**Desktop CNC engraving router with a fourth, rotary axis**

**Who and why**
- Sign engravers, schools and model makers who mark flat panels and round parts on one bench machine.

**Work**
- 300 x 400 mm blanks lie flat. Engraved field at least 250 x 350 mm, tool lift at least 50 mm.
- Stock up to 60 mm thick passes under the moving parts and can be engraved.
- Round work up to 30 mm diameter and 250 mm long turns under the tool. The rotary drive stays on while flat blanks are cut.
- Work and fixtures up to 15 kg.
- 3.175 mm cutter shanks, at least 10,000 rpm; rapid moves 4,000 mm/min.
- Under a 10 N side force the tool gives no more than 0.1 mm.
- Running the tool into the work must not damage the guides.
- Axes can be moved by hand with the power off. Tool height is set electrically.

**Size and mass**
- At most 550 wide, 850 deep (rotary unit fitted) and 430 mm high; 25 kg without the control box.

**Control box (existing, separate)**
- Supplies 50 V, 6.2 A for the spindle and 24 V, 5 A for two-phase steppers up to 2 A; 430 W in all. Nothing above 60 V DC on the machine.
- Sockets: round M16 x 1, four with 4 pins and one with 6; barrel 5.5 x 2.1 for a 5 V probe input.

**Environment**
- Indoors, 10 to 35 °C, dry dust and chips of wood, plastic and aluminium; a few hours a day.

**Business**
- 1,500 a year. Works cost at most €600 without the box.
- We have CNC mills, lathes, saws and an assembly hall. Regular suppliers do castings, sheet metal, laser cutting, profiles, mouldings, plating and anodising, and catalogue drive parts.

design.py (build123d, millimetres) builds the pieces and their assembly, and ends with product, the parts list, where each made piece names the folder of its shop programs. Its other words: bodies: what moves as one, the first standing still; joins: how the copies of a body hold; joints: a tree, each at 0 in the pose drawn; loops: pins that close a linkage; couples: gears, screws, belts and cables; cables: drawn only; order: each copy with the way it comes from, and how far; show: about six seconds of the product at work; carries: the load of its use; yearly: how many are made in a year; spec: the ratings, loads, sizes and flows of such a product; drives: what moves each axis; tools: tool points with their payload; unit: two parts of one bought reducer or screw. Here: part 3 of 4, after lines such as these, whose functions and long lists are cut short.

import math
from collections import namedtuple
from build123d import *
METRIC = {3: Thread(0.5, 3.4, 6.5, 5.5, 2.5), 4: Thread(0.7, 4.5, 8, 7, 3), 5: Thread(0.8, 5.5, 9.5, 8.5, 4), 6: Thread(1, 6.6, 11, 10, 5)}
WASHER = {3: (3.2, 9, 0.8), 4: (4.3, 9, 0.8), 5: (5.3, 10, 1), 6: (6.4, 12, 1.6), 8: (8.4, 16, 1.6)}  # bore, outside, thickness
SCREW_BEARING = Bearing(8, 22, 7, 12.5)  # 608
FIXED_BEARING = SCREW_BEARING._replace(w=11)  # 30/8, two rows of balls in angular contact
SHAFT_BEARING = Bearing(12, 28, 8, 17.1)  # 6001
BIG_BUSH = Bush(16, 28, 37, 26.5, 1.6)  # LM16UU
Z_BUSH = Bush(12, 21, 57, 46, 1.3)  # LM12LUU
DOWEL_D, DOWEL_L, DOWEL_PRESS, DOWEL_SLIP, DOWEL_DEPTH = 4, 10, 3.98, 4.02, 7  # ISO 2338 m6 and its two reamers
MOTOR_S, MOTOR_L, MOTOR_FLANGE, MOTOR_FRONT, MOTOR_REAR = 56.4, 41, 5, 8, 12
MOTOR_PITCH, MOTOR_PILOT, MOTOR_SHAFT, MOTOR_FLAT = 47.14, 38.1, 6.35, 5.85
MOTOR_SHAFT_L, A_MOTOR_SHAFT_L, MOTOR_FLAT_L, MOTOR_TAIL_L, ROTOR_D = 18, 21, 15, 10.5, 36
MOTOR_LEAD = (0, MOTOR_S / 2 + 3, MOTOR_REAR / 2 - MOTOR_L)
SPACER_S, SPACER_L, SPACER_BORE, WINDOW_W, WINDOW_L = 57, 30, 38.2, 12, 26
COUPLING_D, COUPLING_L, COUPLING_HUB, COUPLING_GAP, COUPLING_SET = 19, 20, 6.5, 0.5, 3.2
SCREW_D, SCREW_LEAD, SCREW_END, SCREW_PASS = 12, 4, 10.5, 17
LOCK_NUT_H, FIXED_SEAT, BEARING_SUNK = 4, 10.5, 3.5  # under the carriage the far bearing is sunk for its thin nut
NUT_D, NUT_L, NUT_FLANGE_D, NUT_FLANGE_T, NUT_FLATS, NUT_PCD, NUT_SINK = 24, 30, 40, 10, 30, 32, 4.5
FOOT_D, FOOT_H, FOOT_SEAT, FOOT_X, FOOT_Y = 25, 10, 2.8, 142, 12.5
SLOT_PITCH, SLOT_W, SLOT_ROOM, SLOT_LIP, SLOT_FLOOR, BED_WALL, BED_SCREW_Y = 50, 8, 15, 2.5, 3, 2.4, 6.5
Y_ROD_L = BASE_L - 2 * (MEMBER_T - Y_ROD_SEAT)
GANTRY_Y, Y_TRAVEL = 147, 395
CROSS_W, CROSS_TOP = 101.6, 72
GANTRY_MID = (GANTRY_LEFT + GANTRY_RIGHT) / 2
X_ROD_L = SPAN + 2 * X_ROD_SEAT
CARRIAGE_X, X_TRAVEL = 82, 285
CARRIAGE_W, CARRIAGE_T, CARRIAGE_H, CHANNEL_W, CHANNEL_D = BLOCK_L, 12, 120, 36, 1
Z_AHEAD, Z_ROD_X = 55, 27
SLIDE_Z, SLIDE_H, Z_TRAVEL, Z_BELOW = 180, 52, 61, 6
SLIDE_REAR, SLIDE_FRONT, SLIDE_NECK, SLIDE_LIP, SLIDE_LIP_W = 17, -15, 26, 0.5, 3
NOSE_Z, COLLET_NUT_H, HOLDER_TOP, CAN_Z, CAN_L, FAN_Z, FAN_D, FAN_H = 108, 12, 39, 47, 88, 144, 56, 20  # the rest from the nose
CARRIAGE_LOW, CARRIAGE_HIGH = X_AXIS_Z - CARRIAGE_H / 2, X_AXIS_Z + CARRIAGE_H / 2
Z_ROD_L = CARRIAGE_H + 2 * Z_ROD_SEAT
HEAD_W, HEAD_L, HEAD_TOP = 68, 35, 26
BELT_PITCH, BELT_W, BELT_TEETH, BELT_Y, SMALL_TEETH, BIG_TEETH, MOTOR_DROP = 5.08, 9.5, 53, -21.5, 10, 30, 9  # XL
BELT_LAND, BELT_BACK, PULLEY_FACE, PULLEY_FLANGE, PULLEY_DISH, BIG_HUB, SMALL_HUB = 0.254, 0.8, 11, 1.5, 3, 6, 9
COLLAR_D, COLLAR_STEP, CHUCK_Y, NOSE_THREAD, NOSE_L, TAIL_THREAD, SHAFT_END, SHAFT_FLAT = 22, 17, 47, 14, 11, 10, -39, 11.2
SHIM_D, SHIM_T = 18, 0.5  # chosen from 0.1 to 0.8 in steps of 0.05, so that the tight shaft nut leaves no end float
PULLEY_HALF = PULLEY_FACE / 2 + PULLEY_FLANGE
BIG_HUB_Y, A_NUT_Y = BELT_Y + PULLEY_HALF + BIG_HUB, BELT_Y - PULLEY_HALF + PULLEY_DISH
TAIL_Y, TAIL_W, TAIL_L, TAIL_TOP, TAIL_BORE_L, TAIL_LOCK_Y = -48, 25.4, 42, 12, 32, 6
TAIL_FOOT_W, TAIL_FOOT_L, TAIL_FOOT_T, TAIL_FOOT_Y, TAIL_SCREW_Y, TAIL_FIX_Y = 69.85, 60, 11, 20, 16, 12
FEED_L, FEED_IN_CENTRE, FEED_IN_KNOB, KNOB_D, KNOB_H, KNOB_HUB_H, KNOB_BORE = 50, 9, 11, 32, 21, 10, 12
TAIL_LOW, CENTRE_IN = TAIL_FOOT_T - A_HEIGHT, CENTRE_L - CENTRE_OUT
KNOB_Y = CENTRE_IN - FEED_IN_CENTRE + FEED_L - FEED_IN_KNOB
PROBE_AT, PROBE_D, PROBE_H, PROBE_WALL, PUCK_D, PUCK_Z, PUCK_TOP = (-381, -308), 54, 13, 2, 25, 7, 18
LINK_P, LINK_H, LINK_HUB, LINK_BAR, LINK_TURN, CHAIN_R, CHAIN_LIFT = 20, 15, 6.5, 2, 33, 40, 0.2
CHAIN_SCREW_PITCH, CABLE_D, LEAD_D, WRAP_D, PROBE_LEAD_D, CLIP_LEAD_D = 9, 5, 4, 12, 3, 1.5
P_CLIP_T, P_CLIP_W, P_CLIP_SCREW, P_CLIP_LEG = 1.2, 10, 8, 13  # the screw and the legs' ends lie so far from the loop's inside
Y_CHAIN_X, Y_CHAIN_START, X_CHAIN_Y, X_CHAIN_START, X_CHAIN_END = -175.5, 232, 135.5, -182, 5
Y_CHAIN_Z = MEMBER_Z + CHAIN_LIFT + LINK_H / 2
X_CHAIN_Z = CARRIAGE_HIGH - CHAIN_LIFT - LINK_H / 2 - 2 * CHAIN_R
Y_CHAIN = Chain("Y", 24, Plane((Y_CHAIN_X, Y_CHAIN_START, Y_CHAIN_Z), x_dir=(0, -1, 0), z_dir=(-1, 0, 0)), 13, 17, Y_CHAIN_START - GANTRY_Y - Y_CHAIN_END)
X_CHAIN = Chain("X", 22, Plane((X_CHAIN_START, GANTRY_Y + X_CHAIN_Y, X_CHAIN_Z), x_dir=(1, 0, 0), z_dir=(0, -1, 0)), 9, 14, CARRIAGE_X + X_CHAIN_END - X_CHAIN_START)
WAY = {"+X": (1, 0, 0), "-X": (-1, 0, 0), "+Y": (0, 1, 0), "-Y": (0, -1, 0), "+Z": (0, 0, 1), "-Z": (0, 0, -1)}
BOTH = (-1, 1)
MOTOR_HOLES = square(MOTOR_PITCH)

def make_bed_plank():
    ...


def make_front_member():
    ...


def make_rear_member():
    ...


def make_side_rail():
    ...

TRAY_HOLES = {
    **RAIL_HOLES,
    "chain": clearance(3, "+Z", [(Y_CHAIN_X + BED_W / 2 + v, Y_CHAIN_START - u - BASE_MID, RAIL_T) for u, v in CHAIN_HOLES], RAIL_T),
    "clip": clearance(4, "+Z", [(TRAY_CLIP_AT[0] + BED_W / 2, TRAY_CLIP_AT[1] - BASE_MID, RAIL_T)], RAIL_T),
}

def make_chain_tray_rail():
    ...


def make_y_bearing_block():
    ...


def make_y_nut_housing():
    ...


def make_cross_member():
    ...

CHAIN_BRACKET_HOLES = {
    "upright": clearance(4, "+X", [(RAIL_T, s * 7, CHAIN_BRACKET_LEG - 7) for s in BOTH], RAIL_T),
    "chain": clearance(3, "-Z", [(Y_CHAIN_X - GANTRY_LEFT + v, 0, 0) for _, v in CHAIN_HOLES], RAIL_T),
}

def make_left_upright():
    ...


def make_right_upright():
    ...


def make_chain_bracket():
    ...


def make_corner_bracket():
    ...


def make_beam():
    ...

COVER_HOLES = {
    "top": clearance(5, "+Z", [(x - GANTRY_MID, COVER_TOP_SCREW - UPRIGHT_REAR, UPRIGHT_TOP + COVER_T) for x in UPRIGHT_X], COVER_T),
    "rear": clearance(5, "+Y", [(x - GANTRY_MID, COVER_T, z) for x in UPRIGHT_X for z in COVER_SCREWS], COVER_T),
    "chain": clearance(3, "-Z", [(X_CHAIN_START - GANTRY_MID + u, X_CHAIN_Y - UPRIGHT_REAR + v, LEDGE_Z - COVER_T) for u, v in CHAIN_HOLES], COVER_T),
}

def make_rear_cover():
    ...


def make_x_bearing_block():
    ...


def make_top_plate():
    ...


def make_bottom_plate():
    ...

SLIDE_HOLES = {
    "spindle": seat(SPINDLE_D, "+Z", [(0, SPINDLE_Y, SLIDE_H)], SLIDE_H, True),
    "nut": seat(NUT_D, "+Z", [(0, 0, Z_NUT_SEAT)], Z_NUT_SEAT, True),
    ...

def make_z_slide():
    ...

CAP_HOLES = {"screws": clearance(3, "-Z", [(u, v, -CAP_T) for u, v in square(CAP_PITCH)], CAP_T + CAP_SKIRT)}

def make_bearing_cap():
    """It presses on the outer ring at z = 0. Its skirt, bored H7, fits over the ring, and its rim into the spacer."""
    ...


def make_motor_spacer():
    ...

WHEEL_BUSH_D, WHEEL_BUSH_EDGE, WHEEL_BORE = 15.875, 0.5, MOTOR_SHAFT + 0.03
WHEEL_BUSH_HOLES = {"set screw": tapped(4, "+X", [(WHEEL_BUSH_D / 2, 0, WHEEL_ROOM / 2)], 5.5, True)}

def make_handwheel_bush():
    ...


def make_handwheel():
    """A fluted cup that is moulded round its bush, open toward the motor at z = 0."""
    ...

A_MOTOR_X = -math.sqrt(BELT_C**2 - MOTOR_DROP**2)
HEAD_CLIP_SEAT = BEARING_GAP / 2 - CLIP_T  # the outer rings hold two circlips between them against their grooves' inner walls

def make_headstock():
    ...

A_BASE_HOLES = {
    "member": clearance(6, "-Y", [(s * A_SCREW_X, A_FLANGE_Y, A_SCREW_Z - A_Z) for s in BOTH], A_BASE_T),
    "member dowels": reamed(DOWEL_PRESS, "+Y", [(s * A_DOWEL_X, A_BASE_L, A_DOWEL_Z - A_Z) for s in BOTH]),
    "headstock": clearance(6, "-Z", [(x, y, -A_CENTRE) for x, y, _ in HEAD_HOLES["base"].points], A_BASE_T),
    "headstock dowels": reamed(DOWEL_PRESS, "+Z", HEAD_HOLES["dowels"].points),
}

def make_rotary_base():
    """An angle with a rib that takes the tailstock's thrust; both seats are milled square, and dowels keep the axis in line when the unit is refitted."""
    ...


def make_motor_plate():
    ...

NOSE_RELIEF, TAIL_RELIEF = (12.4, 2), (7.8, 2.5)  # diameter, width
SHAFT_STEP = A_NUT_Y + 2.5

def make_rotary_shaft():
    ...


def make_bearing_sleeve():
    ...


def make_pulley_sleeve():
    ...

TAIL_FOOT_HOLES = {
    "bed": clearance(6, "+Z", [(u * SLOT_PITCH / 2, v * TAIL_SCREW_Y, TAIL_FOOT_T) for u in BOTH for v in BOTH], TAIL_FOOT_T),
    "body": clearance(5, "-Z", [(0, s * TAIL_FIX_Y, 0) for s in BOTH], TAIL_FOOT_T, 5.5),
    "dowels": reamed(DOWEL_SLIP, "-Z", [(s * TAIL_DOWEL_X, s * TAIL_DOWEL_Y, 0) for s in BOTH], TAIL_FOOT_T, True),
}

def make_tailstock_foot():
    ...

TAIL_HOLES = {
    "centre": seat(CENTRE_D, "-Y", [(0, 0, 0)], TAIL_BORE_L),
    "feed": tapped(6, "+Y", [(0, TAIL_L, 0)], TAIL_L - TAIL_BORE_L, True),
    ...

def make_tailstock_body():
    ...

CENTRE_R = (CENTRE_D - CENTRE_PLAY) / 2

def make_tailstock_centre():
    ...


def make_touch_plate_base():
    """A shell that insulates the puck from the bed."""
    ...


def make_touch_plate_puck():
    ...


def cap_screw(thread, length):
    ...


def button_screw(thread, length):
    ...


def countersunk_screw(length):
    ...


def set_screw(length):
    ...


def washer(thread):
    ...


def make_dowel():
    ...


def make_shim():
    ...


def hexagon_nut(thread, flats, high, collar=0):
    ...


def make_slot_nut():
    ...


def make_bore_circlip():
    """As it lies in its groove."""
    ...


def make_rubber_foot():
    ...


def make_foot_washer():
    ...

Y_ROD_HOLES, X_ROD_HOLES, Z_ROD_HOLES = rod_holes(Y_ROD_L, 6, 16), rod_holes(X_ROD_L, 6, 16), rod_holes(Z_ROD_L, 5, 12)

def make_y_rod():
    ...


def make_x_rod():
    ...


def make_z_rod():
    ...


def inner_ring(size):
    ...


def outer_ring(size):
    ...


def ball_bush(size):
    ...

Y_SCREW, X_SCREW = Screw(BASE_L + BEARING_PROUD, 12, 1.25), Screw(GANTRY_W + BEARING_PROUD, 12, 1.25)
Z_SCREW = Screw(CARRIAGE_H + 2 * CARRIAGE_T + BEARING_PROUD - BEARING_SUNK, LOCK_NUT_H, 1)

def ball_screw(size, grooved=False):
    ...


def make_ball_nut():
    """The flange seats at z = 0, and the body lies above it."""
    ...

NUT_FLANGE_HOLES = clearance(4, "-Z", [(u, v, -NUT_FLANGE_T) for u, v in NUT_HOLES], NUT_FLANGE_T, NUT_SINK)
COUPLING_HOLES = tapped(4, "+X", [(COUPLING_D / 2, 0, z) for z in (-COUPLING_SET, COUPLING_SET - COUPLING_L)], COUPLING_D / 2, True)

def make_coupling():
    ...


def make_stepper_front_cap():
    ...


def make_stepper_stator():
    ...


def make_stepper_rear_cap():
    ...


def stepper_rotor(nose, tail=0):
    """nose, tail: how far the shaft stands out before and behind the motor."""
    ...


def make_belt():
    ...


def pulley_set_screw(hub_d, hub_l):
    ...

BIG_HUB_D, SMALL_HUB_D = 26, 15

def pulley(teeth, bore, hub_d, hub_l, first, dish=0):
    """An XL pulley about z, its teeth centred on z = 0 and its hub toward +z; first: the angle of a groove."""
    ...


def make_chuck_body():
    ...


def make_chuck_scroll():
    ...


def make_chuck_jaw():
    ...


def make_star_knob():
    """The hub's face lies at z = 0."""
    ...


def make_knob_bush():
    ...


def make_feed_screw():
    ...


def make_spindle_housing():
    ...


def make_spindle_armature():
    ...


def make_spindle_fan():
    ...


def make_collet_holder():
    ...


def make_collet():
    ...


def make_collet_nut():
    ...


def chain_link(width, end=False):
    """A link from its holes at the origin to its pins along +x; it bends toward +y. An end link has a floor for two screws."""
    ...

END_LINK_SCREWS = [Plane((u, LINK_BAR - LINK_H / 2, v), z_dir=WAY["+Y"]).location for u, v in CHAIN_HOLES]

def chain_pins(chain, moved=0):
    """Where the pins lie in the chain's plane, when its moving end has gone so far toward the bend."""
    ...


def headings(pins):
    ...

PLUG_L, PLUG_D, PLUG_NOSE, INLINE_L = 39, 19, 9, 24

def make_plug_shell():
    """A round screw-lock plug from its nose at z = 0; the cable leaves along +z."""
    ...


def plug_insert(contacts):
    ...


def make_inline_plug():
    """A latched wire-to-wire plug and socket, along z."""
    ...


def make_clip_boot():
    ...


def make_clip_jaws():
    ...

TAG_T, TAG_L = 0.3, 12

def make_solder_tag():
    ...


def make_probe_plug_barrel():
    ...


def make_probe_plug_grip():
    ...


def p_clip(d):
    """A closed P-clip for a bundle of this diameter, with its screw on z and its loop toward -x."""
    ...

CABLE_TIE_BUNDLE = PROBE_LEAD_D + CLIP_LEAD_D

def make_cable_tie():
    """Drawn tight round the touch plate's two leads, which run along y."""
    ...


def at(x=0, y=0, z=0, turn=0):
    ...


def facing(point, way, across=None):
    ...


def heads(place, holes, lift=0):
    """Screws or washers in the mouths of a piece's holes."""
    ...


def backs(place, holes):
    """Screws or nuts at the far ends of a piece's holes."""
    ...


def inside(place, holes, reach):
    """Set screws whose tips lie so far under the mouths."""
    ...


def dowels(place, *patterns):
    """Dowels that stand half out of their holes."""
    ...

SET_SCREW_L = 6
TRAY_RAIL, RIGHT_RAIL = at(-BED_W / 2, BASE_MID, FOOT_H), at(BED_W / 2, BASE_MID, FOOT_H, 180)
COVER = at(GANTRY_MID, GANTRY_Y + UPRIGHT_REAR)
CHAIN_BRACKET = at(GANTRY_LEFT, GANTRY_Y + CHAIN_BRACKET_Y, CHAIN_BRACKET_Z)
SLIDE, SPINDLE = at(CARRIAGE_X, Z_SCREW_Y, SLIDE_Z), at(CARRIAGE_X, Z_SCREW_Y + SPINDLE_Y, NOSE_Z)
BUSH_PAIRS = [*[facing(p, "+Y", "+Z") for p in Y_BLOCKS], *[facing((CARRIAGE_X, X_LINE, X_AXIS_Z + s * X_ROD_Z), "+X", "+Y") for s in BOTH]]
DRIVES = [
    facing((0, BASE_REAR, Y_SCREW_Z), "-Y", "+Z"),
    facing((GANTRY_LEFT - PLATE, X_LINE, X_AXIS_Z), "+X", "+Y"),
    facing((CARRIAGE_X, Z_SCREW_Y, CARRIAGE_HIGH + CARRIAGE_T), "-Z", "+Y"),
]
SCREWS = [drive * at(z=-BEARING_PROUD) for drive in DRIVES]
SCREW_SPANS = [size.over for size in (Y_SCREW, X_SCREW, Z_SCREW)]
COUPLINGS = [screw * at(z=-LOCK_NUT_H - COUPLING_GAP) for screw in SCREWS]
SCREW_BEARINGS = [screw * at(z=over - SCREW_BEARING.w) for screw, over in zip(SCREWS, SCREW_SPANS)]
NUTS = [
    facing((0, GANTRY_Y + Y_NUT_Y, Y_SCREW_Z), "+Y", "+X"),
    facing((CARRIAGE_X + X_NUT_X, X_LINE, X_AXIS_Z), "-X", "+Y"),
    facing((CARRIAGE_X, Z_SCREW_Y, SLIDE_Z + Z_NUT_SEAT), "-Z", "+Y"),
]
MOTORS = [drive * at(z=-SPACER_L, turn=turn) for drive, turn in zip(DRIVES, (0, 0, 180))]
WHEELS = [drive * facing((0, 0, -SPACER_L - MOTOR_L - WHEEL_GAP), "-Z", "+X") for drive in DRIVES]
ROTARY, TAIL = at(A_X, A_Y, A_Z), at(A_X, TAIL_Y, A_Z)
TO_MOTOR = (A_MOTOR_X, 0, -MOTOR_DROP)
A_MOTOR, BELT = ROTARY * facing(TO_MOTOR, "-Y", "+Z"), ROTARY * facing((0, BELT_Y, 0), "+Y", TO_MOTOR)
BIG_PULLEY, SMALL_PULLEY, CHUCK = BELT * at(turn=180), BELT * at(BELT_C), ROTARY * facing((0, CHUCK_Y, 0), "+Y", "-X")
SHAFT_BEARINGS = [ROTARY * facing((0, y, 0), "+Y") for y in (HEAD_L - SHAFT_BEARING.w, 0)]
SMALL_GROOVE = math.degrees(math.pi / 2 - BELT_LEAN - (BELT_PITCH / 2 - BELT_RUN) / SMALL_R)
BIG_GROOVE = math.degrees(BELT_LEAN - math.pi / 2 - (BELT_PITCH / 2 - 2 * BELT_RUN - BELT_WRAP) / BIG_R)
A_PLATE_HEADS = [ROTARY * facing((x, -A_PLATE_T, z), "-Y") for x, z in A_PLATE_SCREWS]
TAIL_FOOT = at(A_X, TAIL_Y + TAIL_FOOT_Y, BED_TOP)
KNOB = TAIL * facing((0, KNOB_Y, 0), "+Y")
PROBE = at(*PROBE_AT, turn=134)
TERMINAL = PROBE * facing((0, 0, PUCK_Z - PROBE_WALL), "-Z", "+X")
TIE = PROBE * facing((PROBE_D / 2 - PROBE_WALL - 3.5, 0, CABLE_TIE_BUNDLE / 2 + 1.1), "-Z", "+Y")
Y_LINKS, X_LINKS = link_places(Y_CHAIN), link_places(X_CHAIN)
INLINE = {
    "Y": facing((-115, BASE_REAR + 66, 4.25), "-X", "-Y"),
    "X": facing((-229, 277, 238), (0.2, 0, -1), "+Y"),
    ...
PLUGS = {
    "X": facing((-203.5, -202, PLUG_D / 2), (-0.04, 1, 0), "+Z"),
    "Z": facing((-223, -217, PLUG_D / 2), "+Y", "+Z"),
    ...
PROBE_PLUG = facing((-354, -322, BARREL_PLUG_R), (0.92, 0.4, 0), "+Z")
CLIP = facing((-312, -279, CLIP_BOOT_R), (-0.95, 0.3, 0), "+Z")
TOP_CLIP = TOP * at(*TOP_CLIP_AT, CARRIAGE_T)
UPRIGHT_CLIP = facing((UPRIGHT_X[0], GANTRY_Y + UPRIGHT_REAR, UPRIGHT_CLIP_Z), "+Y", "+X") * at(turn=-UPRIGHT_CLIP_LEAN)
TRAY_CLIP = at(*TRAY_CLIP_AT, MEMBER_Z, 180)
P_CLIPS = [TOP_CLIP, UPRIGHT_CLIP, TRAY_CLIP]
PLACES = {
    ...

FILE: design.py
    "Bush set screw, thread lock": inside(SLIDE, SLIDE_HOLES["set screws"], SLIDE_REAR - Z_BUSH.d / 2),
    "Clamp washer": heads(SLIDE, SLIDE_HOLES["clamp"]),
    "Clamp screw": heads(SLIDE, SLIDE_HOLES["clamp"], WASHER[5][2]),
    **{name: [SPINDLE] for name in ("Spindle motor", "Spindle armature", "Spindle fan", "Collet holder", "Collet", "Collet nut")},
    **{f"{axis} ball screw": [screw] for axis, screw in zip("YXZ", SCREWS)},
    **{f"{axis} ball nut": [nut] for axis, nut in zip("YXZ", NUTS)},
    "Ball nut screw, thread lock": [s for nut in NUTS for s in heads(nut, NUT_FLANGE_HOLES)],
    **{name: SCREWS for name in ("Fixed bearing outer ring", "Fixed bearing inner ring", "Bearing cap")},
    "Bearing cap screw, thread lock": [s for screw in SCREWS for s in heads(screw, CAP_HOLES["screws"])],
    "Screw bearing outer ring": SCREW_BEARINGS,
    "Screw bearing inner ring": SCREW_BEARINGS,
    "Bearing nut, thread lock": [*[screw * Rot(180, 0, 0) for screw in SCREWS], SCREWS[2] * at(z=Z_SCREW.over)],
    "End washer": [screw * at(z=over) for screw, over in zip(SCREWS[:2], SCREW_SPANS)],
    "End nut": [screw * at(z=over + WASHER[8][2]) for screw, over in zip(SCREWS[:2], SCREW_SPANS)],
    "Coupling": COUPLINGS,
    "Coupling set screw, thread lock": [s for coupling in COUPLINGS for s in inside(coupling, COUPLING_HOLES, (COUPLING_D + MOTOR_SHAFT) / 2 - MOTOR_FLAT)],
    "Motor spacer": DRIVES,
    **{name: MOTORS for name in ("Stepper front cap", "Stepper stator", "Stepper rear cap")},
    "Stepper rotor": [drive * at(z=-SPACER_L) for drive in DRIVES],
    "Motor screw": [motor * facing((u, v, -MOTOR_FLANGE), "-Z") for motor in MOTORS for u, v in MOTOR_HOLES],
    "Handwheel": WHEELS,
    "Handwheel bush": WHEELS,
    "Handwheel set screw, nylon patch": [s for wheel in WHEELS for s in inside(wheel, WHEEL_BUSH_HOLES["set screw"], (WHEEL_BUSH_D + MOTOR_SHAFT) / 2 - MOTOR_FLAT)],
    **{name: [ROTARY] for name in ("Rotary base", "Headstock", "Motor plate")},
    "Rotary base dowel": dowels(ROTARY, A_BASE_HOLES["headstock dowels"], A_BASE_HOLES["member dowels"]),
    "Rotary base washer": heads(ROTARY, A_BASE_HOLES["member"]),
    "Rotary base screw": [*heads(ROTARY, A_BASE_HOLES["headstock"]), *heads(ROTARY, A_BASE_HOLES["member"], WASHER[6][2])],
    "Motor plate washer": A_PLATE_HEADS,
    "Motor plate screw": [head * at(z=WASHER[5][2]) for head in A_PLATE_HEADS],
    **{name: [A_MOTOR] for name in ("Rotary stepper front cap", "Rotary stepper stator", "Rotary stepper rear cap")},
    "Rotary stepper rotor": [ROTARY * facing(TO_MOTOR, "-Y", TO_MOTOR)],
    "Rotary motor screw, thread lock": [A_MOTOR * facing((u, v, -MOTOR_FLANGE), "-Z") for u, v in MOTOR_HOLES],
    "Shaft bearing outer ring": SHAFT_BEARINGS,
    "Shaft bearing inner ring": SHAFT_BEARINGS,
    "Headstock circlip": [ROTARY * facing((0, HEAD_L / 2 + s * HEAD_CLIP_SEAT, 0), (0, s, 0), "+X") for s in BOTH],
    "Rotary shaft": [ROTARY * Rot(0, math.degrees(math.atan2(-A_MOTOR_X, MOTOR_DROP)), 0)],
    "Bearing sleeve": [ROTARY * facing((0, SHAFT_BEARING.w + SHIM_T, 0), "+Y")],
    "Bearing shim": [ROTARY * facing((0, SHAFT_BEARING.w, 0), "+Y")],
    "Pulley sleeve": [ROTARY * facing((0, 0, 0), "-Y")],
    "Shaft pulley": [BIG_PULLEY],
    "Motor pulley": [SMALL_PULLEY],
    "Pulley set screw, thread lock": [
        *inside(BIG_PULLEY, pulley_set_screw(BIG_HUB_D, BIG_HUB), BIG_HUB_D / 2 - SHAFT_FLAT + SHAFT_BEARING.bore / 2),
        *inside(SMALL_PULLEY, pulley_set_screw(SMALL_HUB_D, SMALL_HUB), SMALL_HUB_D / 2 - MOTOR_FLAT + MOTOR_SHAFT / 2),
    ],
    "Timing belt": [BELT],
    "Shaft nut": [ROTARY * facing((0, A_NUT_Y, 0), "-Y")],
    "Chuck body": [CHUCK],
    "Chuck scroll ring": [CHUCK],
    "Chuck jaw": [CHUCK * at(turn=120 * k) for k in range(3)],
    "Tailstock foot": [TAIL_FOOT],
    "Tailstock body": [TAIL],
    "Tailstock dowel": dowels(TAIL, TAIL_HOLES["dowels"]),
    "Tailstock body screw": heads(TAIL_FOOT, TAIL_FOOT_HOLES["body"]),
    "Tailstock bed screw": heads(TAIL_FOOT, TAIL_FOOT_HOLES["bed"]),
    "Slot nut": heads(TAIL_FOOT, TAIL_FOOT_HOLES["bed"], -TAIL_FOOT_T - SLOT_LIP),
    "Tailstock centre": [TAIL * facing((0, CENTRE_IN, 0), "-Y")],
    "Centre lock screw": inside(TAIL, TAIL_HOLES["lock"], TAIL_TOP - CENTRE_R),
    "Star knob": [KNOB],
    "Star knob bush": [KNOB],
    "Feed screw, thread lock": [KNOB * at(z=FEED_IN_KNOB)],
    "Chain bracket": [CHAIN_BRACKET],
    "Chain bracket screw, thread lock": heads(CHAIN_BRACKET, CHAIN_BRACKET_HOLES["upright"]),
    "Y chain link": Y_LINKS[1:-1],
    "Y chain end link": [Y_LINKS[0], Y_LINKS[-1]],
    "X chain link": X_LINKS[1:-1],
    "X chain end link": [X_LINKS[0], X_LINKS[-1]],
    "Chain screw, thread lock": [link * screw for link in (Y_LINKS[0], Y_LINKS[-1], X_LINKS[0], X_LINKS[-1]) for screw in END_LINK_SCREWS],
    "Chain nut": [*backs(TRAY_RAIL, TRAY_HOLES["chain"]), *backs(CHAIN_BRACKET, CHAIN_BRACKET_HOLES["chain"]), *heads(COVER, COVER_HOLES["chain"])],
    "Carriage cable clip": P_CLIPS[:1],
    "Harness clip": P_CLIPS[1:],
    "Cable clip washer": [clip * at(z=2 * P_CLIP_T) for clip in P_CLIPS],
    "Cable clip screw, thread lock": [clip * at(z=2 * P_CLIP_T + WASHER[4][2]) for clip in P_CLIPS],
    "Cable clip nut": backs(TRAY_RAIL, TRAY_HOLES["clip"]),
    "In-line plug": [INLINE[axis] for axis in "YXZA"],
    "Spindle in-line plug": [INLINE["spindle"]],
    **{name: [PLUGS[axis] for axis in "YXZA"] for name in ("Motor plug shell", "Motor plug insert")},
    **{name: [PLUGS["spindle"]] for name in ("Spindle plug shell", "Spindle plug insert")},
    "Touch plate base": [PROBE],
    "Touch plate puck": [PROBE * at(z=PUCK_Z)],
    "Puck washer": [TERMINAL],
    "Solder tag": [TERMINAL * at(z=WASHER[3][2])],
    "Puck screw": [TERMINAL * at(z=WASHER[3][2] + TAG_T)],
    "Cable tie": [TIE],
    "Probe plug barrel": [PROBE_PLUG],
    "Probe plug grip": [PROBE_PLUG],
    "Crocodile clip boot": [CLIP],
    "Crocodile clip jaws": [CLIP],
}


def copies(name, piece):
    return [place * piece for place in PLACES[name]]


if __name__ == "__main__":
    assembly = Compound(children=[
        *copies("Front member", make_front_member()),  # Front member
        *copies("Rear member", make_rear_member()),  # Rear member
        *copies("Bed plank", make_bed_plank()),  # Bed plank
        *copies("Bed screw, thread lock", cap_screw(4, 12)),  # Bed screw, thread lock
        *copies("Rear bed screw, thread lock", button_screw(4, 12)),  # Rear bed screw, thread lock
        *copies("Chain tray rail", make_chain_tray_rail()),  # Chain tray rail
        *copies("Side rail", make_side_rail()),  # Side rail
        *copies("Tray rail screw, thread lock", button_screw(5, 16)),  # Tray rail screw, thread lock
        *copies("Side rail screw, thread lock", cap_screw(5, 16)),  # Side rail screw, thread lock
        *copies("Rubber foot", make_rubber_foot()),  # Rubber foot
        *copies("Rubber foot washer", make_foot_washer()),  # Rubber foot washer
        *copies("Foot screw, thread lock", cap_screw(4, 16)),  # Foot screw, thread lock
        *copies("Y rod", make_y_rod()),  # Y rod
        *copies("Y rod washer", washer(6)),  # Y rod washer
        *copies("Y rod screw", cap_screw(6, 20)),  # Y rod screw
        *copies("Y bearing block", make_y_bearing_block()),  # Y bearing block
        *copies("Block dowel", make_dowel()),  # Block dowel
        *copies("Ball bush", ball_bush(BIG_BUSH)),  # Ball bush
        *copies("Bush circlip", make_bore_circlip()),  # Bush circlip
        *copies("Y nut housing", make_y_nut_housing()),  # Y nut housing
        *copies("Cross member", make_cross_member()),  # Cross member
        *copies("Cross member screw", cap_screw(5, 16)),  # Cross member screw
        *copies("Left upright", make_left_upright()),  # Left upright
        *copies("Right upright", make_right_upright()),  # Right upright
        *copies("Upright dowel", make_dowel()),  # Upright dowel
        *copies("Upright screw", cap_screw(6, 25)),  # Upright screw
        *copies("Corner bracket", make_corner_bracket()),  # Corner bracket
        *copies("Corner foot screw", cap_screw(5, 16)),  # Corner foot screw
        *copies("Corner side screw, thread lock", cap_screw(5, 12)),  # Corner side screw, thread lock
        *copies("Beam", make_beam()),  # Beam
        *copies("Beam screw", cap_screw(5, 20)),  # Beam screw
        *copies("Rear cover", make_rear_cover()),  # Rear cover
        *copies("Cover screw, thread lock", cap_screw(5, 12)),  # Cover screw, thread lock
        *copies("X rod", make_x_rod()),  # X rod
        *copies("X rod screw", cap_screw(6, 20)),  # X rod screw
        *copies("X bearing block", make_x_bearing_block()),  # X bearing block
        *copies("Carriage dowel", make_dowel()),  # Carriage dowel
        *copies("Top plate", make_top_plate()),  # Top plate
        *copies("Bottom plate", make_bottom_plate()),  # Bottom plate
        *copies("Top plate washer", washer(5)),  # Top plate washer
        *copies("Top plate screw, thread lock", cap_screw(5, 20)),  # Top plate screw, thread lock
        *copies("Bottom plate screw, thread lock", cap_screw(5, 12)),  # Bottom plate screw, thread lock
        *copies("Z rod", make_z_rod()),  # Z rod
        *copies("Z rod screw, thread lock", cap_screw(5, 12)),  # Z rod screw, thread lock
        *copies("Z slide", make_z_slide()),  # Z slide
        *copies("Long ball bush", ball_bush(Z_BUSH)),  # Long ball bush
        *copies("Bush set screw, thread lock", set_screw(SET_SCREW_L)),  # Bush set screw, thread lock
        *copies("Clamp washer", washer(5)),  # Clamp washer
        *copies("Clamp screw", cap_screw(5, 20)),  # Clamp screw
        *copies("Spindle motor", make_spindle_housing()),  # Spindle motor
        *copies("Spindle armature", make_spindle_armature()),  # Spindle armature
        *copies("Spindle fan", make_spindle_fan()),  # Spindle fan
        *copies("Collet holder", make_collet_holder()),  # Collet holder
        *copies("Collet", make_collet()),  # Collet
        *copies("Collet nut", make_collet_nut()),  # Collet nut
        *copies("Y ball screw", ball_screw(Y_SCREW)),  # Y ball screw
        *copies("X ball screw", ball_screw(X_SCREW)),  # X ball screw
        *copies("Z ball screw", ball_screw(Z_SCREW, grooved=True)),  # Z ball screw
        *copies("Y ball nut", make_ball_nut()),  # Y ball nut
        *copies("X ball nut", make_ball_nut()),  # X ball nut
        *copies("Z ball nut", make_ball_nut()),  # Z ball nut
        *copies("Ball nut screw, thread lock", cap_screw(4, 16)),  # Ball nut screw, thread lock
        *copies("Fixed bearing outer ring", outer_ring(FIXED_BEARING)),  # Fixed bearing outer ring
        *copies("Fixed bearing inner ring", inner_ring(FIXED_BEARING)),  # Fixed bearing inner ring
        *copies("Bearing cap", make_bearing_cap()),  # Bearing cap
        *copies("Bearing cap screw, thread lock", button_screw(3, 12)),  # Bearing cap screw, thread lock
        *copies("Screw bearing outer ring", outer_ring(SCREW_BEARING)),  # Screw bearing outer ring
        *copies("Screw bearing inner ring", inner_ring(SCREW_BEARING)),  # Screw bearing inner ring
        *copies("Bearing nut, thread lock", hexagon_nut(8, 13, LOCK_NUT_H)),  # Bearing nut, thread lock
        *copies("End washer", washer(8)),  # End washer
        *copies("End nut", hexagon_nut(8, 13, 6.8, 2.4)),  # End nut
        *copies("Coupling", make_coupling()),  # Coupling
        *copies("Coupling set screw, thread lock", set_screw(SET_SCREW_L)),  # Coupling set screw, thread lock
        *copies("Motor spacer", make_motor_spacer()),  # Motor spacer
        *copies("Stepper front cap", make_stepper_front_cap()),  # Stepper front cap
        *copies("Stepper stator", make_stepper_stator()),  # Stepper stator
        *copies("Stepper rear cap", make_stepper_rear_cap()),  # Stepper rear cap

        *copies("Stepper rotor", stepper_rotor(MOTOR_SHAFT_L, MOTOR_TAIL_L)),  # Stepper rotor
        *copies("Motor screw", cap_screw(5, 45)),  # Motor screw
        *copies("Handwheel", make_handwheel()),  # Handwheel
        *copies("Handwheel bush", make_handwheel_bush()),  # Handwheel bush
        *copies("Handwheel set screw, nylon patch", set_screw(SET_SCREW_L)),  # Handwheel set screw, nylon patch
        *copies("Rotary base", make_rotary_base()),  # Rotary base
        *copies("Headstock", make_headstock()),  # Headstock
        *copies("Motor plate", make_motor_plate()),  # Motor plate
        *copies("Rotary base dowel", make_dowel()),  # Rotary base dowel
        *copies("Rotary base washer", washer(6)),  # Rotary base washer
        *copies("Rotary base screw", cap_screw(6, 25)),  # Rotary base screw
        *copies("Motor plate washer", washer(5)),  # Motor plate washer
        *copies("Motor plate screw", cap_screw(5, 16)),  # Motor plate screw
        *copies("Rotary stepper front cap", make_stepper_front_cap()),  # Rotary stepper front cap
        *copies("Rotary stepper stator", make_stepper_stator()),  # Rotary stepper stator
        *copies("Rotary stepper rear cap", make_stepper_rear_cap()),  # Rotary stepper rear cap
        *copies("Rotary stepper rotor", stepper_rotor(A_MOTOR_SHAFT_L)),  # Rotary stepper rotor
        *copies("Rotary motor screw, thread lock", cap_screw(5, 10)),  # Rotary motor screw, thread lock
        *copies("Shaft bearing outer ring", outer_ring(SHAFT_BEARING)),  # Shaft bearing outer ring
        *copies("Shaft bearing inner ring", inner_ring(SHAFT_BEARING)),  # Shaft bearing inner ring
        *copies("Headstock circlip", make_bore_circlip()),  # Headstock circlip
        *copies("Rotary shaft", make_rotary_shaft()),  # Rotary shaft
        *copies("Bearing sleeve", make_bearing_sleeve()),  # Bearing sleeve
        *copies("Bearing shim", make_shim()),  # Bearing shim
        *copies("Pulley sleeve", make_pulley_sleeve()),  # Pulley sleeve
        *copies("Shaft pulley", pulley(BIG_TEETH, SHAFT_BEARING.bore, BIG_HUB_D, BIG_HUB, BIG_GROOVE, PULLEY_DISH)),  # Shaft pulley
        *copies("Motor pulley", pulley(SMALL_TEETH, MOTOR_SHAFT, SMALL_HUB_D, SMALL_HUB, SMALL_GROOVE)),  # Motor pulley
        *copies("Pulley set screw, thread lock", set_screw(SET_SCREW_L)),  # Pulley set screw, thread lock
        *copies("Timing belt", make_belt()),  # Timing belt
        *copies("Shaft nut", hexagon_nut(10, 16, 8.4, 3)),  # Shaft nut
        *copies("Chuck body", make_chuck_body()),  # Chuck body
        *copies("Chuck scroll ring", make_chuck_scroll()),  # Chuck scroll ring
        *copies("Chuck jaw", make_chuck_jaw()),  # Chuck jaw
        *copies("Tailstock foot", make_tailstock_foot()),  # Tailstock foot
        *copies("Tailstock body", make_tailstock_body()),  # Tailstock body
        *copies("Tailstock dowel", make_dowel()),  # Tailstock dowel
        *copies("Tailstock body screw", cap_screw(5, 16)),  # Tailstock body screw
        *copies("Tailstock bed screw", cap_screw(6, 20)),  # Tailstock bed screw
        *copies("Slot nut", make_slot_nut()),  # Slot nut
        *copies("Tailstock centre", make_tailstock_centre()),  # Tailstock centre
        *copies("Centre lock screw", set_screw(SET_SCREW_L)),  # Centre lock screw
        *copies("Star knob", make_star_knob()),  # Star knob
        *copies("Star knob bush", make_knob_bush()),  # Star knob bush
        *copies("Feed screw, thread lock", make_feed_screw()),  # Feed screw, thread lock
        *copies("Chain bracket", make_chain_bracket()),  # Chain bracket
        *copies("Chain bracket screw, thread lock", cap_screw(4, 10)),  # Chain bracket screw, thread lock
        *copies("Y chain link", chain_link(Y_CHAIN.width)),  # Y chain link
        *copies("Y chain end link", chain_link(Y_CHAIN.width, end=True)),  # Y chain end link
        *copies("X chain link", chain_link(X_CHAIN.width)),  # X chain link
        *copies("X chain end link", chain_link(X_CHAIN.width, end=True)),  # X chain end link
        *copies("Chain screw, thread lock", countersunk_screw(10)),  # Chain screw, thread lock
        *copies("Chain nut", hexagon_nut(3, 5.5, 2.4)),  # Chain nut
        *copies("Carriage cable clip", p_clip(2 * CABLE_D)),  # Carriage cable clip
        *copies("Harness clip", p_clip(WRAP_D)),  # Harness clip
        *copies("Cable clip washer", washer(4)),  # Cable clip washer
        *copies("Cable clip screw, thread lock", button_screw(4, 12)),  # Cable clip screw, thread lock
        *copies("Cable clip nut", hexagon_nut(4, 7, 3.2)),  # Cable clip nut
        *copies("In-line plug", make_inline_plug()),  # In-line plug
        *copies("Spindle in-line plug", make_inline_plug()),  # Spindle in-line plug
        *copies("Motor plug shell", make_plug_shell()),  # Motor plug shell
        *copies("Motor plug insert", plug_insert(4)),  # Motor plug insert
        *copies("Spindle plug shell", make_plug_shell()),  # Spindle plug shell
        *copies("Spindle plug insert", plug_insert(6)),  # Spindle plug insert
        *copies("Touch plate base", make_touch_plate_base()),  # Touch plate base
        *copies("Touch plate puck", make_touch_plate_puck()),  # Touch plate puck
        *copies("Puck washer", washer(3)),  # Puck washer
        *copies("Solder tag", make_solder_tag()),  # Solder tag
        *copies("Puck screw", button_screw(3, 6)),  # Puck screw
        *copies("Cable tie", make_cable_tie()),  # Cable tie
        *copies("Probe plug barrel", make_probe_plug_barrel()),  # Probe plug barrel
        *copies("Probe plug grip", make_probe_plug_grip()),  # Probe plug grip
        *copies("Crocodile clip boot", make_clip_boot()),  # Crocodile clip boot
        *copies("Crocodile clip jaws", make_clip_jaws()),  # Crocodile clip jaws
    ])


# ---------------------------------------------------------------- the product
def every(*names):
    return [f"{name}-{k + 1}" for name in names for k in range(len(PLACES[name]))]


def share(name, k, shares):
    """The copies of a piece that belong to the k-th of so many like units."""
    count = len(PLACES[name]) // shares
    return every(name)[k * count:(k + 1) * count]


def place_of(copy):
    name, _, number = copy.rpartition("-")
    return PLACES[name][int(number) - 1]


def point(place, local=(0, 0, 0)):
    return [round(v, 4) for v in (place * Location(local)).position]


def heading(place, local=(0, 0, 1)):
    return [round(v, 6) for v in (place * Location(local)).position - place.position]


def made(material, finish, *names, **more):
    return {name: {"folder": name.lower().replace(" ", "_"), "material": material, "finish": finish, **more} for name in names}


def standard(bought, finish, *names):
    return {name: {"bought": bought, "finish": finish} for name in names}


def unit(bought, material, finish, grams, *threads):
    return {"bought": bought, "material": material, "finish": finish, "grams": grams, **({"threads": list(threads)} if threads else {})}


def thread(male, d, pitch, start, end):
    start, end = ([0, 0, v] if isinstance(v, (int, float)) else list(v) for v in (start, end))
    return {"male": male, "d": d, "pitch": pitch, "from": start, "to": end}


def hub_thread(hub_d, z, bore):
    return thread(False, 4, METRIC[4].pitch, (bore / 2, 0, z), (hub_d / 2, 0, z))


def stepper(prefix, bought):
    return {
        f"{prefix} front cap": unit(bought, "die-cast aluminium", "aluminium", 55),
        f"{prefix} stator": unit(bought, "laminated steel", "black paint", 225),
        f"{prefix} rear cap": unit(bought, "die-cast aluminium", "aluminium", 55),
        f"{prefix} rotor": unit(bought, "steel", "ground steel", 135),
    }


def shafting(d, length, holes):
    end, pitch = holes["near"], METRIC[holes["near"].d].pitch
    bought = f"linear shaft {d} g6 x {length:.0f}, hardened 61 HRC, ground and chrome plated, both ends faced within 0.05 and tapped M{end.d}"
    ends = thread(False, end.d, pitch, 0, end.depth), thread(False, end.d, pitch, length, length - end.depth)
    return unit(bought, "hardened shaft steel", "chrome", round(0.006 * d * d * length), *ends)


def screw_and_nut(axis, size):
    over, start, end = size.over, FIXED_BEARING.w, size.over - SCREW_BEARING.w
    bought = f"ball screw and nut 12 x 4, thread {end - start:.0f} long, ends machined to order, 8.8 kN"
    threads = [thread(True, 8, 1, 1.5, -LOCK_NUT_H), thread(True, 8, size.pitch, over - 1.5, over + size.tail)]
    return {
        f"{axis} ball screw": unit(bought, "bearing steel", "bright steel", round(0.82 * over), thread(True, SCREW_D, SCREW_LEAD, start, end), *threads),
        f"{axis} ball nut": unit(bought, "bearing steel", "grey steel", 137, thread(False, SCREW_D, SCREW_LEAD, -NUT_FLANGE_T, NUT_L)),
    }


PROFILE, BAR, ANODISED = "aluminium 6063-T6", "aluminium 6061-T6", "anodised aluminium"
SPINDLE_UNIT = "brushed DC spindle motor 52 mm, 50 V 230 W, 11000 rpm, 0.2 N m, with fan, suppressor and ER11 collet holder"
CHUCK_UNIT, KNOB_UNIT, CLIP_UNIT = "three-jaw self-centring chuck 65, M14 x 1", "star knob 32, M6 threaded bush", "crocodile clip, insulated 35 mm, 5 A"
FOOT_UNIT, PROBE_PLUG_UNIT = f"rubber foot {FOOT_D} x {FOOT_H}, screw hole M4, 30 kg", "barrel plug 5.5 x 2.1, moulded on its lead"
FIXED_UNIT = "double-row angular contact ball bearing 30/8-2RS, 8 x 22 x 11, sealed, static rating 2.6 kN"
# The copies that each kind of dowel is pressed into.
DOWEL_HOMES = {
    "Block dowel": ["Y bearing block-1"] * 2, "Upright dowel": ["Left upright-1", "Right upright-1"], "Carriage dowel": ["X bearing block-1"] * 4,
    "Rotary base dowel": ["Rotary base-1"] * 4, "Tailstock dowel": ["Tailstock body-1"] * 2,
}

# Screws and nuts that turn, are short, sit by the spindle or press on plastic are locked; thread lock would crack the handwheels' ABS.
# Set torques: 0.5 N m on the bearing caps' screws, whose whole pull lies on the bearing's step; 0.1 N m on the set screws of the Z bushes, which stay round.
PIECES = {
    **made(PROFILE, ANODISED, "Front member", "Rear member", "Bed plank", "Chain tray rail", "Side rail", "Y bearing block", "Y nut housing", "Corner bracket"),
    **made(PROFILE, ANODISED, "Chain bracket", "Beam", "Rear cover", "X bearing block", "Top plate", "Bottom plate", "Z slide", "Rotary base"),
    **made(BAR, ANODISED, "Cross member", "Left upright", "Right upright", "Headstock", "Motor plate", "Tailstock foot", "Tailstock body"),
    **made(PROFILE, "black anodised", "Motor spacer"),
    **made("brass C360", "brass", "Handwheel bush"),
    **made("ABS", "black plastic", "Handwheel", "Touch plate base"),
    **made("free-cutting steel 11SMnPb30", "blackened steel", "Bearing sleeve", "Pulley sleeve"),
    **made("steel C45", "ground steel", "Tailstock centre"),
    **made("stainless steel 303", "stainless steel", "Touch plate puck"),
    **made("steel C45", "bright steel", "Rotary shaft", threads=[
        thread(True, NOSE_THREAD, 1, (0, CHUCK_Y + NOSE_RELIEF[1], 0), (0, CHUCK_Y + NOSE_L, 0)),
        thread(True, TAIL_THREAD, 1.5, (0, SHAFT_STEP - TAIL_RELIEF[1], 0), (0, SHAFT_END, 0)),
    ]),
    **made(BAR, "aluminium", "Bearing cap"),
    **standard("BEARING 6001", "ground steel", "Shaft bearing outer ring", "Shaft bearing inner ring"),
    **standard("BEARING 608", "ground steel", "Screw bearing outer ring", "Screw bearing inner ring"),
    **standard("ISO7040 M10", "zinc steel", "Shaft nut"),
    **standard("ISO7040 M8", "zinc steel", "End nut"),
    **standard("ISO10642 M3x10", "zinc steel", "Chain screw, thread lock"),
    **standard(f"ISO2338 {DOWEL_D}x{DOWEL_L}", "ground steel", *DOWEL_HOMES),
    **standard("ISO4026 M4x6", "blackened steel", "Bush set screw, thread lock", "Coupling set screw, thread lock", "Pulley set screw, thread lock"),
    **standard("ISO4026 M4x6", "blackened steel", "Handwheel set screw, nylon patch", "Centre lock screw"),
    **standard("ISO4032 M3", "zinc steel", "Chain nut"),
    **standard("ISO4032 M4", "zinc steel", "Cable clip nut"),
    **standard("ISO4035 M8x1", "zinc steel", "Bearing nut, thread lock"),
    **standard("ISO4762 M4x10", "blackened steel", "Chain bracket screw, thread lock"),
    **standard("ISO4762 M4x12", "blackened steel", "Bed screw, thread lock"),
    **standard("ISO4762 M4x16", "blackened steel", "Foot screw, thread lock", "Ball nut screw, thread lock"),
    **standard("ISO4762 M5x10", "blackened steel", "Rotary motor screw, thread lock"),
    **standard("ISO4762 M5x12", "blackened steel", "Corner side screw, thread lock", "Cover screw, thread lock", "Bottom plate screw, thread lock", "Z rod screw, thread lock"),
    **standard("ISO4762 M5x16", "blackened steel", "Side rail screw, thread lock", "Cross member screw", "Corner foot screw", "Tailstock body screw"),
    **standard("ISO4762 M5x16", "zinc steel", "Motor plate screw"),
    **standard("ISO4762 M5x20", "blackened steel", "Beam screw", "Top plate screw, thread lock"),
    **standard("ISO4762 M5x20", "zinc steel", "Clamp screw"),
    **standard("ISO4762 M5x45", "blackened steel", "Motor screw"),
    **standard("ISO4762 M6x20", "blackened steel", "Y rod screw", "X rod screw", "Tailstock bed screw"),
    **standard("ISO4762 M6x25", "blackened steel", "Upright screw", "Rotary base screw"),
    **standard("ISO7089 M4", "zinc steel", "Cable clip washer"),
    **standard("ISO7089 M5", "zinc steel", "Top plate washer", "Clamp washer", "Motor plate washer"),
    **standard("ISO7089 M6", "zinc steel", "Y rod washer", "Rotary base washer"),
    **standard("ISO7089 M8", "zinc steel", "End washer"),
    **standard("ISO7380 M3x6", "zinc steel", "Puck screw"),
    **standard("ISO7380 M3x12", "zinc steel", "Bearing cap screw, thread lock"),
    **standard("ISO7380 M4x12", "zinc steel", "Cable clip screw, thread lock", "Rear bed screw, thread lock"),
    **standard("ISO7380 M5x16", "zinc steel", "Tray rail screw, thread lock"),
    **standard(f"ROD M6x{FEED_L}", "zinc steel", "Feed screw, thread lock"),
    "Rubber foot": unit(FOOT_UNIT, "rubber", "black rubber", 4.6),
    "Rubber foot washer": unit(FOOT_UNIT, "mild steel", "zinc steel", 0.6),
    "Puck washer": unit("large or penny washer ISO7093 M3, 9 x 0.8, zinc steel", "mild steel", "zinc steel", 0.35),
    "Fixed bearing outer ring": unit(FIXED_UNIT, "bearing steel", "ground steel", 14),
    "Fixed bearing inner ring": unit(FIXED_UNIT, "bearing steel", "ground steel", 6),
    "Bearing shim": unit(f"shim ring {SHAFT_BEARING.bore} x {SHIM_D} x {SHIM_T}, steel, DIN 988", "steel strip, cold rolled", "bright steel", 0.55),
    "Ball bush": unit("linear ball bush 16 x 28 x 37, standard, 774 N", "bearing steel", "ground steel", 69),
    "Long ball bush": unit("linear ball bush 12 x 21 x 57, long, 657 N", "bearing steel", "ground steel", 80),
    **{name: unit("bore circlip DIN 472 28 x 1.2, groove 29.4 x 1.3", "spring steel", "blackened spring steel", 1.8) for name in ("Bush circlip", "Headstock circlip")},
    "Slot nut": unit("T-slot nut for profile, slot 8, M6, slide-in, steel", "mild steel", "zinc steel", 8, thread(False, 6, 1, -4.5, 1.8)),
    "Y rod": shafting(BIG_BUSH.rod, Y_ROD_L, Y_ROD_HOLES),
    "X rod": shafting(BIG_BUSH.rod, X_ROD_L, X_ROD_HOLES),
    "Z rod": shafting(Z_BUSH.rod, Z_ROD_L, Z_ROD_HOLES),
    **screw_and_nut("Y", Y_SCREW),
    **screw_and_nut("X", X_SCREW),
    **screw_and_nut("Z", Z_SCREW),
    "Coupling": unit(
        f"flexible beam coupling {COUPLING_D} x {COUPLING_L}, both bores 6.35, 1 N m", "aluminium", "aluminium", 12,
        *[hub_thread(COUPLING_D, z, MOTOR_SHAFT) for _, _, z in COUPLING_HOLES.points],
    ),
    **stepper("Stepper", f"NEMA stepper motor 23, 56 x 41, double D shaft 6.35, {MOTOR_SHAFT_L} long in front, 1.8 A, 0.4 N m"),
    **stepper("Rotary stepper", "NEMA stepper motor 23, 56 x 41, D shaft 6.35, 1.5 A, 0.4 N m"),
    "Spindle motor": unit(SPINDLE_UNIT, "steel", "bright steel", 450),
    "Spindle armature": unit(SPINDLE_UNIT, "steel", "ground steel", 380),
    "Spindle fan": unit(SPINDLE_UNIT, "PA6", "black plastic", 14),
    "Collet holder": unit(SPINDLE_UNIT, "steel", "ground steel", 30),
    "Collet": unit(SPINDLE_UNIT, "spring steel", "ground steel", 8),
    "Collet nut": unit(SPINDLE_UNIT, "steel", "blackened steel", 12),
    "Shaft pulley": unit(
        "timing pulley XL, 30 teeth, 9.5 mm belt, bore 12", "aluminium 6061", "aluminium", 62,
        hub_thread(BIG_HUB_D, PULLEY_HALF + BIG_HUB / 2, SHAFT_BEARING.bore),
    ),
    "Motor pulley": unit(
        "timing pulley XL, 10 teeth, 9.5 mm belt, bore 6.35", "aluminium 6061", "aluminium", 10,
        hub_thread(SMALL_HUB_D, PULLEY_HALF + SMALL_HUB / 2, MOTOR_SHAFT),
    ),
    "Timing belt": {**unit("timing belt XL, 5.08 mm pitch, 9.5 wide, endless, 269.2 long, 53 teeth", "rubber", "black rubber", 6), "flexible": True},
    "Chuck body": unit(CHUCK_UNIT, "steel", "ground steel", 380, thread(False, NOSE_THREAD, 1, 0, 14)),
    "Chuck scroll ring": unit(CHUCK_UNIT, "steel", "blackened steel", 150),
    "Chuck jaw": unit(CHUCK_UNIT, "hardened steel", "ground steel", 28),
    "Star knob": unit(KNOB_UNIT, "PA6", "black plastic", 9),
    "Star knob bush": unit(KNOB_UNIT, "mild steel", "zinc steel", 2.1, thread(False, 6, 1, 0, KNOB_BORE)),
    **{
        f"{chain.name} chain {part}": unit(f"drag chain 11 x {chain.width - 6}, pitch 20, radius 40, bars snap open", "PA6-GF30", "black plastic", 3)
        for chain in (Y_CHAIN, X_CHAIN) for part in ("link", "end link")
    },
    **{
        name: {**unit(f"nylon P-clip {d} mm, 10 wide, M4", "PA6", finish, 0.9), "flexible": True}
        for name, d, finish in (("Carriage cable clip", 2 * CABLE_D, "white plastic"), ("Harness clip", WRAP_D, "black plastic"))
    },
    "In-line plug": unit("in-line plug and socket SM, latched and keyed, 250 V, 3 A", "PA6", "black plastic", 2),
    "Spindle in-line plug": unit("in-line plug and socket, 6.2 pitch, 2 contacts, latched and keyed, 300 V, 15 A", "PA6", "white plastic", 3),
    **{
        f"{name} plug {part}": unit(f"round screw-lock cable plug M16 x 1, {contacts}, 5 mm cable, 200 V, {amps} A", material, finish, grams)
        for name, contacts, amps in (("Motor", "4 contacts", 5), ("Spindle", "6 contacts, three to a pole", 3 * 5))
        for part, material, finish, grams in (("shell", "zinc alloy, nickel plated", "nickel", 21), ("insert", "phenolic", "black plastic", 2.6))
    },
    "Solder tag": unit("solder tag M3, straight", "brass", "tin", 0.1),
    "Cable tie": {**unit("cable tie 2.5 x 100, nylon, 80 N", "pa66", "white plastic", 0.3), "flexible": True},
    "Probe plug barrel": unit(PROBE_PLUG_UNIT, "brass", "nickel", 1.2),
    "Probe plug grip": unit(PROBE_PLUG_UNIT, "soft pvc", "black plastic", 1.8),
    "Crocodile clip boot": unit(CLIP_UNIT, "soft pvc", "red plastic", 1.2),
    "Crocodile clip jaws": unit(CLIP_UNIT, "mild steel, nickel-plated", "nickel", 1.5),
}
STEPPER_CASE = ("Stepper front cap", "Stepper stator", "Stepper rear cap")


def drive_case(k):
    """What stands still in a screw's drive."""
    names = (*STEPPER_CASE, "Motor spacer", "Motor screw", "Fixed bearing outer ring", "Screw bearing outer ring", "Bearing cap", "Bearing cap screw, thread lock")
    return [c for name in names for c in share(name, k, 3)]


def drive_rotor(k):
    """What turns with a screw."""
    names = (
        "Stepper rotor", "Handwheel", "Handwheel bush", "Handwheel set screw, nylon patch", "Coupling", "Coupling set screw, thread lock",
        "Fixed bearing inner ring", "Screw bearing inner ring",
    )
    return [f"{'YXZ'[k]} ball screw-1", *[c for name in names for c in share(name, k, 3)], f"Bearing nut, thread lock-{k + 1}", *far_end(k)]


def far_end(k):
    """What clamps the floating bearing's inner ring on the screw's shoulder; under the carriage only a thin nut has room."""
    return [f"End washer-{k + 1}", f"End nut-{k + 1}"] if k < 2 else ["Bearing nut, thread lock-4"]


def link_bodies(chain):
    """The body of each link, from the fixed end to the moving one."""
    still, moving = ("frame", "gantry") if chain is Y_CHAIN else ("gantry", "carriage")
    return [*[still] * chain.fixed, *[f"{chain.name} chain {k + 1}" for k in range(chain.free)], moving]


def link_copies(chain):
    return [f"{chain.name} chain end link-1", *every(f"{chain.name} chain link"), f"{chain.name} chain end link-2"]


def link_bends(chain, moved=0):
    """How far each rolling link is bent against the one before it."""
    angles = headings(chain_pins(chain, moved))
    return {body: angles[k] - angles[k - 1] for k, body in enumerate(link_bodies(chain)) if chain.fixed <= k < chain.fixed + chain.free}


CHAINS = ((Y_CHAIN, Y_LINKS), (X_CHAIN, X_LINKS))
DRAWN_BENDS = {**link_bends(Y_CHAIN), **link_bends(X_CHAIN)}
BODIES = {
    "frame": [],
    "gantry": [
        *every("Y bearing block", "Y nut housing", "Y ball nut", "Cross member", "Cross member screw", "Left upright", "Right upright", "Upright screw", "Corner bracket"),
        *every(
            "Corner foot screw", "Corner side screw, thread lock", "Beam", "Beam screw", "Rear cover", "Cover screw, thread lock", "X rod", "X rod screw",
            "Chain bracket", "Chain bracket screw, thread lock", "Block dowel", "Upright dowel",
        ),
        *share("Ball bush", 0, 2), *share("Bush circlip", 0, 2), *share("Ball nut screw, thread lock", 0, 3), *drive_case(1),
        *every("Chain screw, thread lock")[2:6], *every("Chain nut")[2:], "In-line plug-2", "Harness clip-1", "Cable clip washer-2", "Cable clip screw, thread lock-2",
    ],
    "carriage": [
        *every(
            "X bearing block", "X ball nut", "Top plate", "Bottom plate", "Top plate washer", "Top plate screw, thread lock", "Bottom plate screw, thread lock", "Z rod",
            "Z rod screw, thread lock", "Carriage cable clip", "Carriage dowel",
        ),
        *share("Ball bush", 1, 2), *share("Bush circlip", 1, 2), *share("Ball nut screw, thread lock", 1, 3), *drive_case(2),
        *every("Chain screw, thread lock")[6:], "In-line plug-3", "Spindle in-line plug-1", "Cable clip washer-1", "Cable clip screw, thread lock-1",
    ],
    "slide": [
        *every("Z slide", "Z ball nut", "Long ball bush", "Bush set screw, thread lock", "Clamp washer", "Clamp screw", "Spindle motor"),
        *share("Ball nut screw, thread lock", 2, 3),
    ],
    "spindle": every("Spindle armature", "Spindle fan", "Collet holder", "Collet", "Collet nut"),
    **{f"{axis} screw": drive_rotor(k) for k, axis in enumerate("YXZ")},
    "chuck": [
        *every("Rotary shaft", "Shaft bearing inner ring", "Bearing sleeve", "Bearing shim", "Pulley sleeve", "Shaft pulley", "Shaft nut"),
        *every("Chuck body", "Chuck scroll ring", "Chuck jaw"), "Pulley set screw, thread lock-1",
    ],
    "A rotor": ["Rotary stepper rotor-1", "Motor pulley-1", "Pulley set screw, thread lock-2"],
    "centre": every("Tailstock centre", "Feed screw, thread lock", "Star knob", "Star knob bush"),
}
for chain, _ in CHAINS:
    for body, link in zip(link_bodies(chain), link_copies(chain)):
        BODIES.setdefault(body, []).append(link)


def joint(name, kind, on, moves, place, axis=None, **more):
    return {"name": name, "type": kind, "on": on, "moves": moves, "at": point(place), "axis": list(WAY[axis]) if axis else heading(place), **more}


# As the spindle is clamped, a cutter that stands 20 out reaches the bed, and lifts over the tailstock's knob and over work of 34 in the chuck;
# the collet nut lifts over the chuck. For thicker work the spindle is clamped up to 25 higher in the slide.
X_RANGE = [GANTRY_MID + s * X_TRAVEL / 2 - CARRIAGE_X for s in BOTH]
JOINTS = [
    joint("Y", "slide", "frame", "gantry", BUSH_PAIRS[0], "+Y", range=[-Y_TRAVEL, 0]),
    joint("X", "slide", "gantry", "carriage", BUSH_PAIRS[2], "+X", range=X_RANGE),
    joint("Z", "slide", "carriage", "slide", SLIDE * at(Z_ROD_X, 0, SLIDE_H / 2), "+Z", range=[-Z_BELOW, Z_TRAVEL - Z_BELOW]),
    joint("spindle", "hinge", "slide", "spindle", SPINDLE * at(z=CAN_Z)),
    joint("A", "hinge", "frame", "chuck", SHAFT_BEARINGS[0]),
    joint("A rotor", "hinge", "frame", "A rotor", A_MOTOR, "+Y"),
    *[joint(f"{axis} screw", "hinge", on, f"{axis} screw", screw, f"+{axis}") for axis, on, screw in zip("YXZ", ("frame", "gantry", "carriage"), SCREWS)],
    joint(
        "centre", "screw", "frame", "centre", TAIL, "-Y", pitch=1, range=[360 * (CENTRE_IN - TAIL_BORE_L), 360 * (KNOB_Y - TAIL_L)],
        holds_by=["Centre lock screw-1", "Tailstock centre-1"],
    ),
    *[
        joint(body, "hinge", link_bodies(chain)[k - 1], body, links[k], range=[-DRAWN_BENDS[body] - 0.5, LINK_TURN - DRAWN_BENDS[body]], limp=True)
        for chain, links in CHAINS for k, body in enumerate(link_bodies(chain)) if body in DRAWN_BENDS
    ],
]

# The electrics. The control box is a cabinet of its own, and the cables end at their plugs.
# Stepper rail: 24 V, 5 A from the box's transformer and rectifier. Its chopper drivers feed
#   the Y, X and Z steppers (1.8 A a phase, set to 0.3 A to spare the guides) and the A stepper (1.5 A): a black lead, an in-line plug, a grey cable 4 x 0.5 mm2, a round plug of 4 contacts (5 A).
# Spindle rail: 50 V, 6.2 A from the box's second winding, for 230 W at the shaft and 75% efficiency. Its PWM module limits the current to 12.5 A,
#   the peak torque's, and trips after 5 s there: a black lead, an in-line plug (15 A), a grey cable 2 x 1 mm2 (thin wall, 105 C, 16 A), a round plug with three contacts to a pole (15 A).
# Probe input: 5 V, 10 mA from the driver board: a barrel plug on a black lead of two cores. One core is soldered to the puck's tag,
#   and the other is spliced inside the base to the red lead, whose clip goes on the cutter.
# The stop button on the box latches and cuts both rails. Mains, fuse and earth stay in the box: only its isolated low voltages reach the machine.
# The spindle's fan sits on its shaft. There are no encoders, limit switches or brakes: without current the slide's weight
#   puts 0.01 N m on the Z screw, and the stepper's detent with the nut's and bearings' drag holds about 0.03.


def on(body, place, z=0, x=0, y=0, way=(0, 0, 1)):
    """A cable's point in the coordinates of a copy."""
    return [body, point(place, (x, y, z)), heading(place, way)]


def via(body, where, way):
    return [body, list(where), list(WAY.get(way, way))]


def through_chain(chain, links, across):
    """From the moving end to the fixed one."""
    bodies, back = link_bodies(chain), (-1, 0, 0)
    middles = [on(body, link, across, LINK_P / 2, way=back) for body, link in list(zip(bodies, links))[chain.fixed - 1:-1]]
    return [
        on(bodies[-1], links[-1], across, LINK_P + LINK_HUB, way=back), on(bodies[-1], links[-1], across, LINK_P / 2, way=back), *middles[::-1],
        on(bodies[0], links[0], across, -LINK_HUB, way=back),
    ]


def loop(clip, d, way):
    """The middle of a P-clip's loop, with z the way that the cables run through it and x away from the clip's seat."""
    return clip * facing((-d / 2 - P_CLIP_SCREW, 0, d / 2 + P_CLIP_T), way, "+Z")


WRAP_X = -233  # on the bench
UPRIGHT_WRAP = [loop(UPRIGHT_CLIP, WRAP_D, "+Y") * at(z=z) for z in (-20, 0, 30)]
BENCH_WRAP = [
    *[loop(TRAY_CLIP, WRAP_D, "-Y") * at(z=z) for z in (-5, 5)],
    facing((-203, 298, 13), "-X", "+Z"), *[facing((WRAP_X, y, WRAP_D / 2), "-Y", "+Z") for y in (266, 120, -30)],
]


def wrapped(body, wrap, lane):
    """One of the three cables in a spiral wrap; the lanes are -1, 0 and 1."""
    x, y = (CABLE_D / math.sqrt(3) * f(math.radians(-120 * lane)) for f in (math.cos, math.sin))
    return [on(body, place, 0, x, y) for place in wrap]


def to_bench(lane, plug):
    """Down the left upright, through the Y chain, round behind the tray and along the bench."""
    return [
        *wrapped("gantry", UPRIGHT_WRAP, lane), via("gantry", (Y_CHAIN_X - lane * LANE, GANTRY_Y + CROSS_W - 12, Y_CHAIN_Z + 2 * CHAIN_R + 1), "-Y"),
        *through_chain(Y_CHAIN, Y_LINKS, lane * LANE), *wrapped("frame", BENCH_WRAP, lane), *into(plug),
    ]


def off_carriage(side):
    """Through the clip on the top plate, round the plate's edge, and through the X chain; side is -1 for the outer cable."""
    x, y = CARRIAGE_X - CARRIAGE_W / 2 - 6, GANTRY_Y + X_CHAIN_Y + side * LANE / 2
    return [
        *[on("carriage", loop(TOP_CLIP, 2 * CABLE_D, "+Y"), z, 0, side * CABLE_D / 2) for z in (-6, 6)],
        via("carriage", (x + 2 + side * CABLE_D / 2, y - 13, CARRIAGE_HIGH + 19), (-0.4, 1, 0)), via("carriage", (x - 1, y, CARRIAGE_HIGH + 6), "-Z"),
        via("carriage", (x + 13, y, X_CHAIN_Z + 2 * CHAIN_R), "+X"), *through_chain(X_CHAIN, X_LINKS, -side * LANE / 2),
        via("gantry", (-207, y - 3, X_CHAIN_Z - 3), (-0.8, -0.3, -0.5)),
    ]


def into(plug):
    return [on("frame", plug, z, way=(0, 0, -1)) for z in (PLUG_L, PLUG_NOSE + 3)]


def coil():
    """Three turns of the rotary axis's spare cable."""
    points = []
    for k in range(1, 23):
        turn, r, z = math.radians(45 * k), 47 - min(k, 15) * 0.75 + max(k - 15, 0) * 0.9, CABLE_D / 2 + min(max(k - 14, 0) * 2.5, 5.5)
        points.append(via("frame", (COIL_AT[0] + r * math.cos(turn), COIL_AT[1] + r * math.sin(turn), z), (-math.sin(turn), math.cos(turn), 0)))
    return points


def motor_lead(body, motor, middle, plug):
    return {"d": LEAD_D, "finish": "black rubber", "through": [[body, point(motor, MOTOR_LEAD), heading(motor, (0, 1, 0))], *middle, on(body, plug, -INLINE_L / 2)]}


def grey(body, plug, *points):
    return {"d": CABLE_D, "finish": "#b4b8c4 plastic", "through": [on(body, plug, INLINE_L / 2), *points]}


def from_tag(d, side):
    """A lead from the puck's tag through the cable tie and the notch in the base's rim."""
    across = side * (CABLE_TIE_BUNDLE - d) / 2
    return [on("frame", PROBE, 2.2, TAG_L - 1.5, across, (1, 0, 0)), *[on("frame", TIE, 0, across, along, (0, 1, 0)) for along in (0, 8)]]


def lying(*points):
    """Rows are x, y, z and the heading in degrees."""
    return [via("frame", place, (math.cos(math.radians(angle)), math.sin(math.radians(angle)), 0)) for *place, angle in points]


LANE, COIL_AT = CABLE_D + 0.5, (-219, -315)
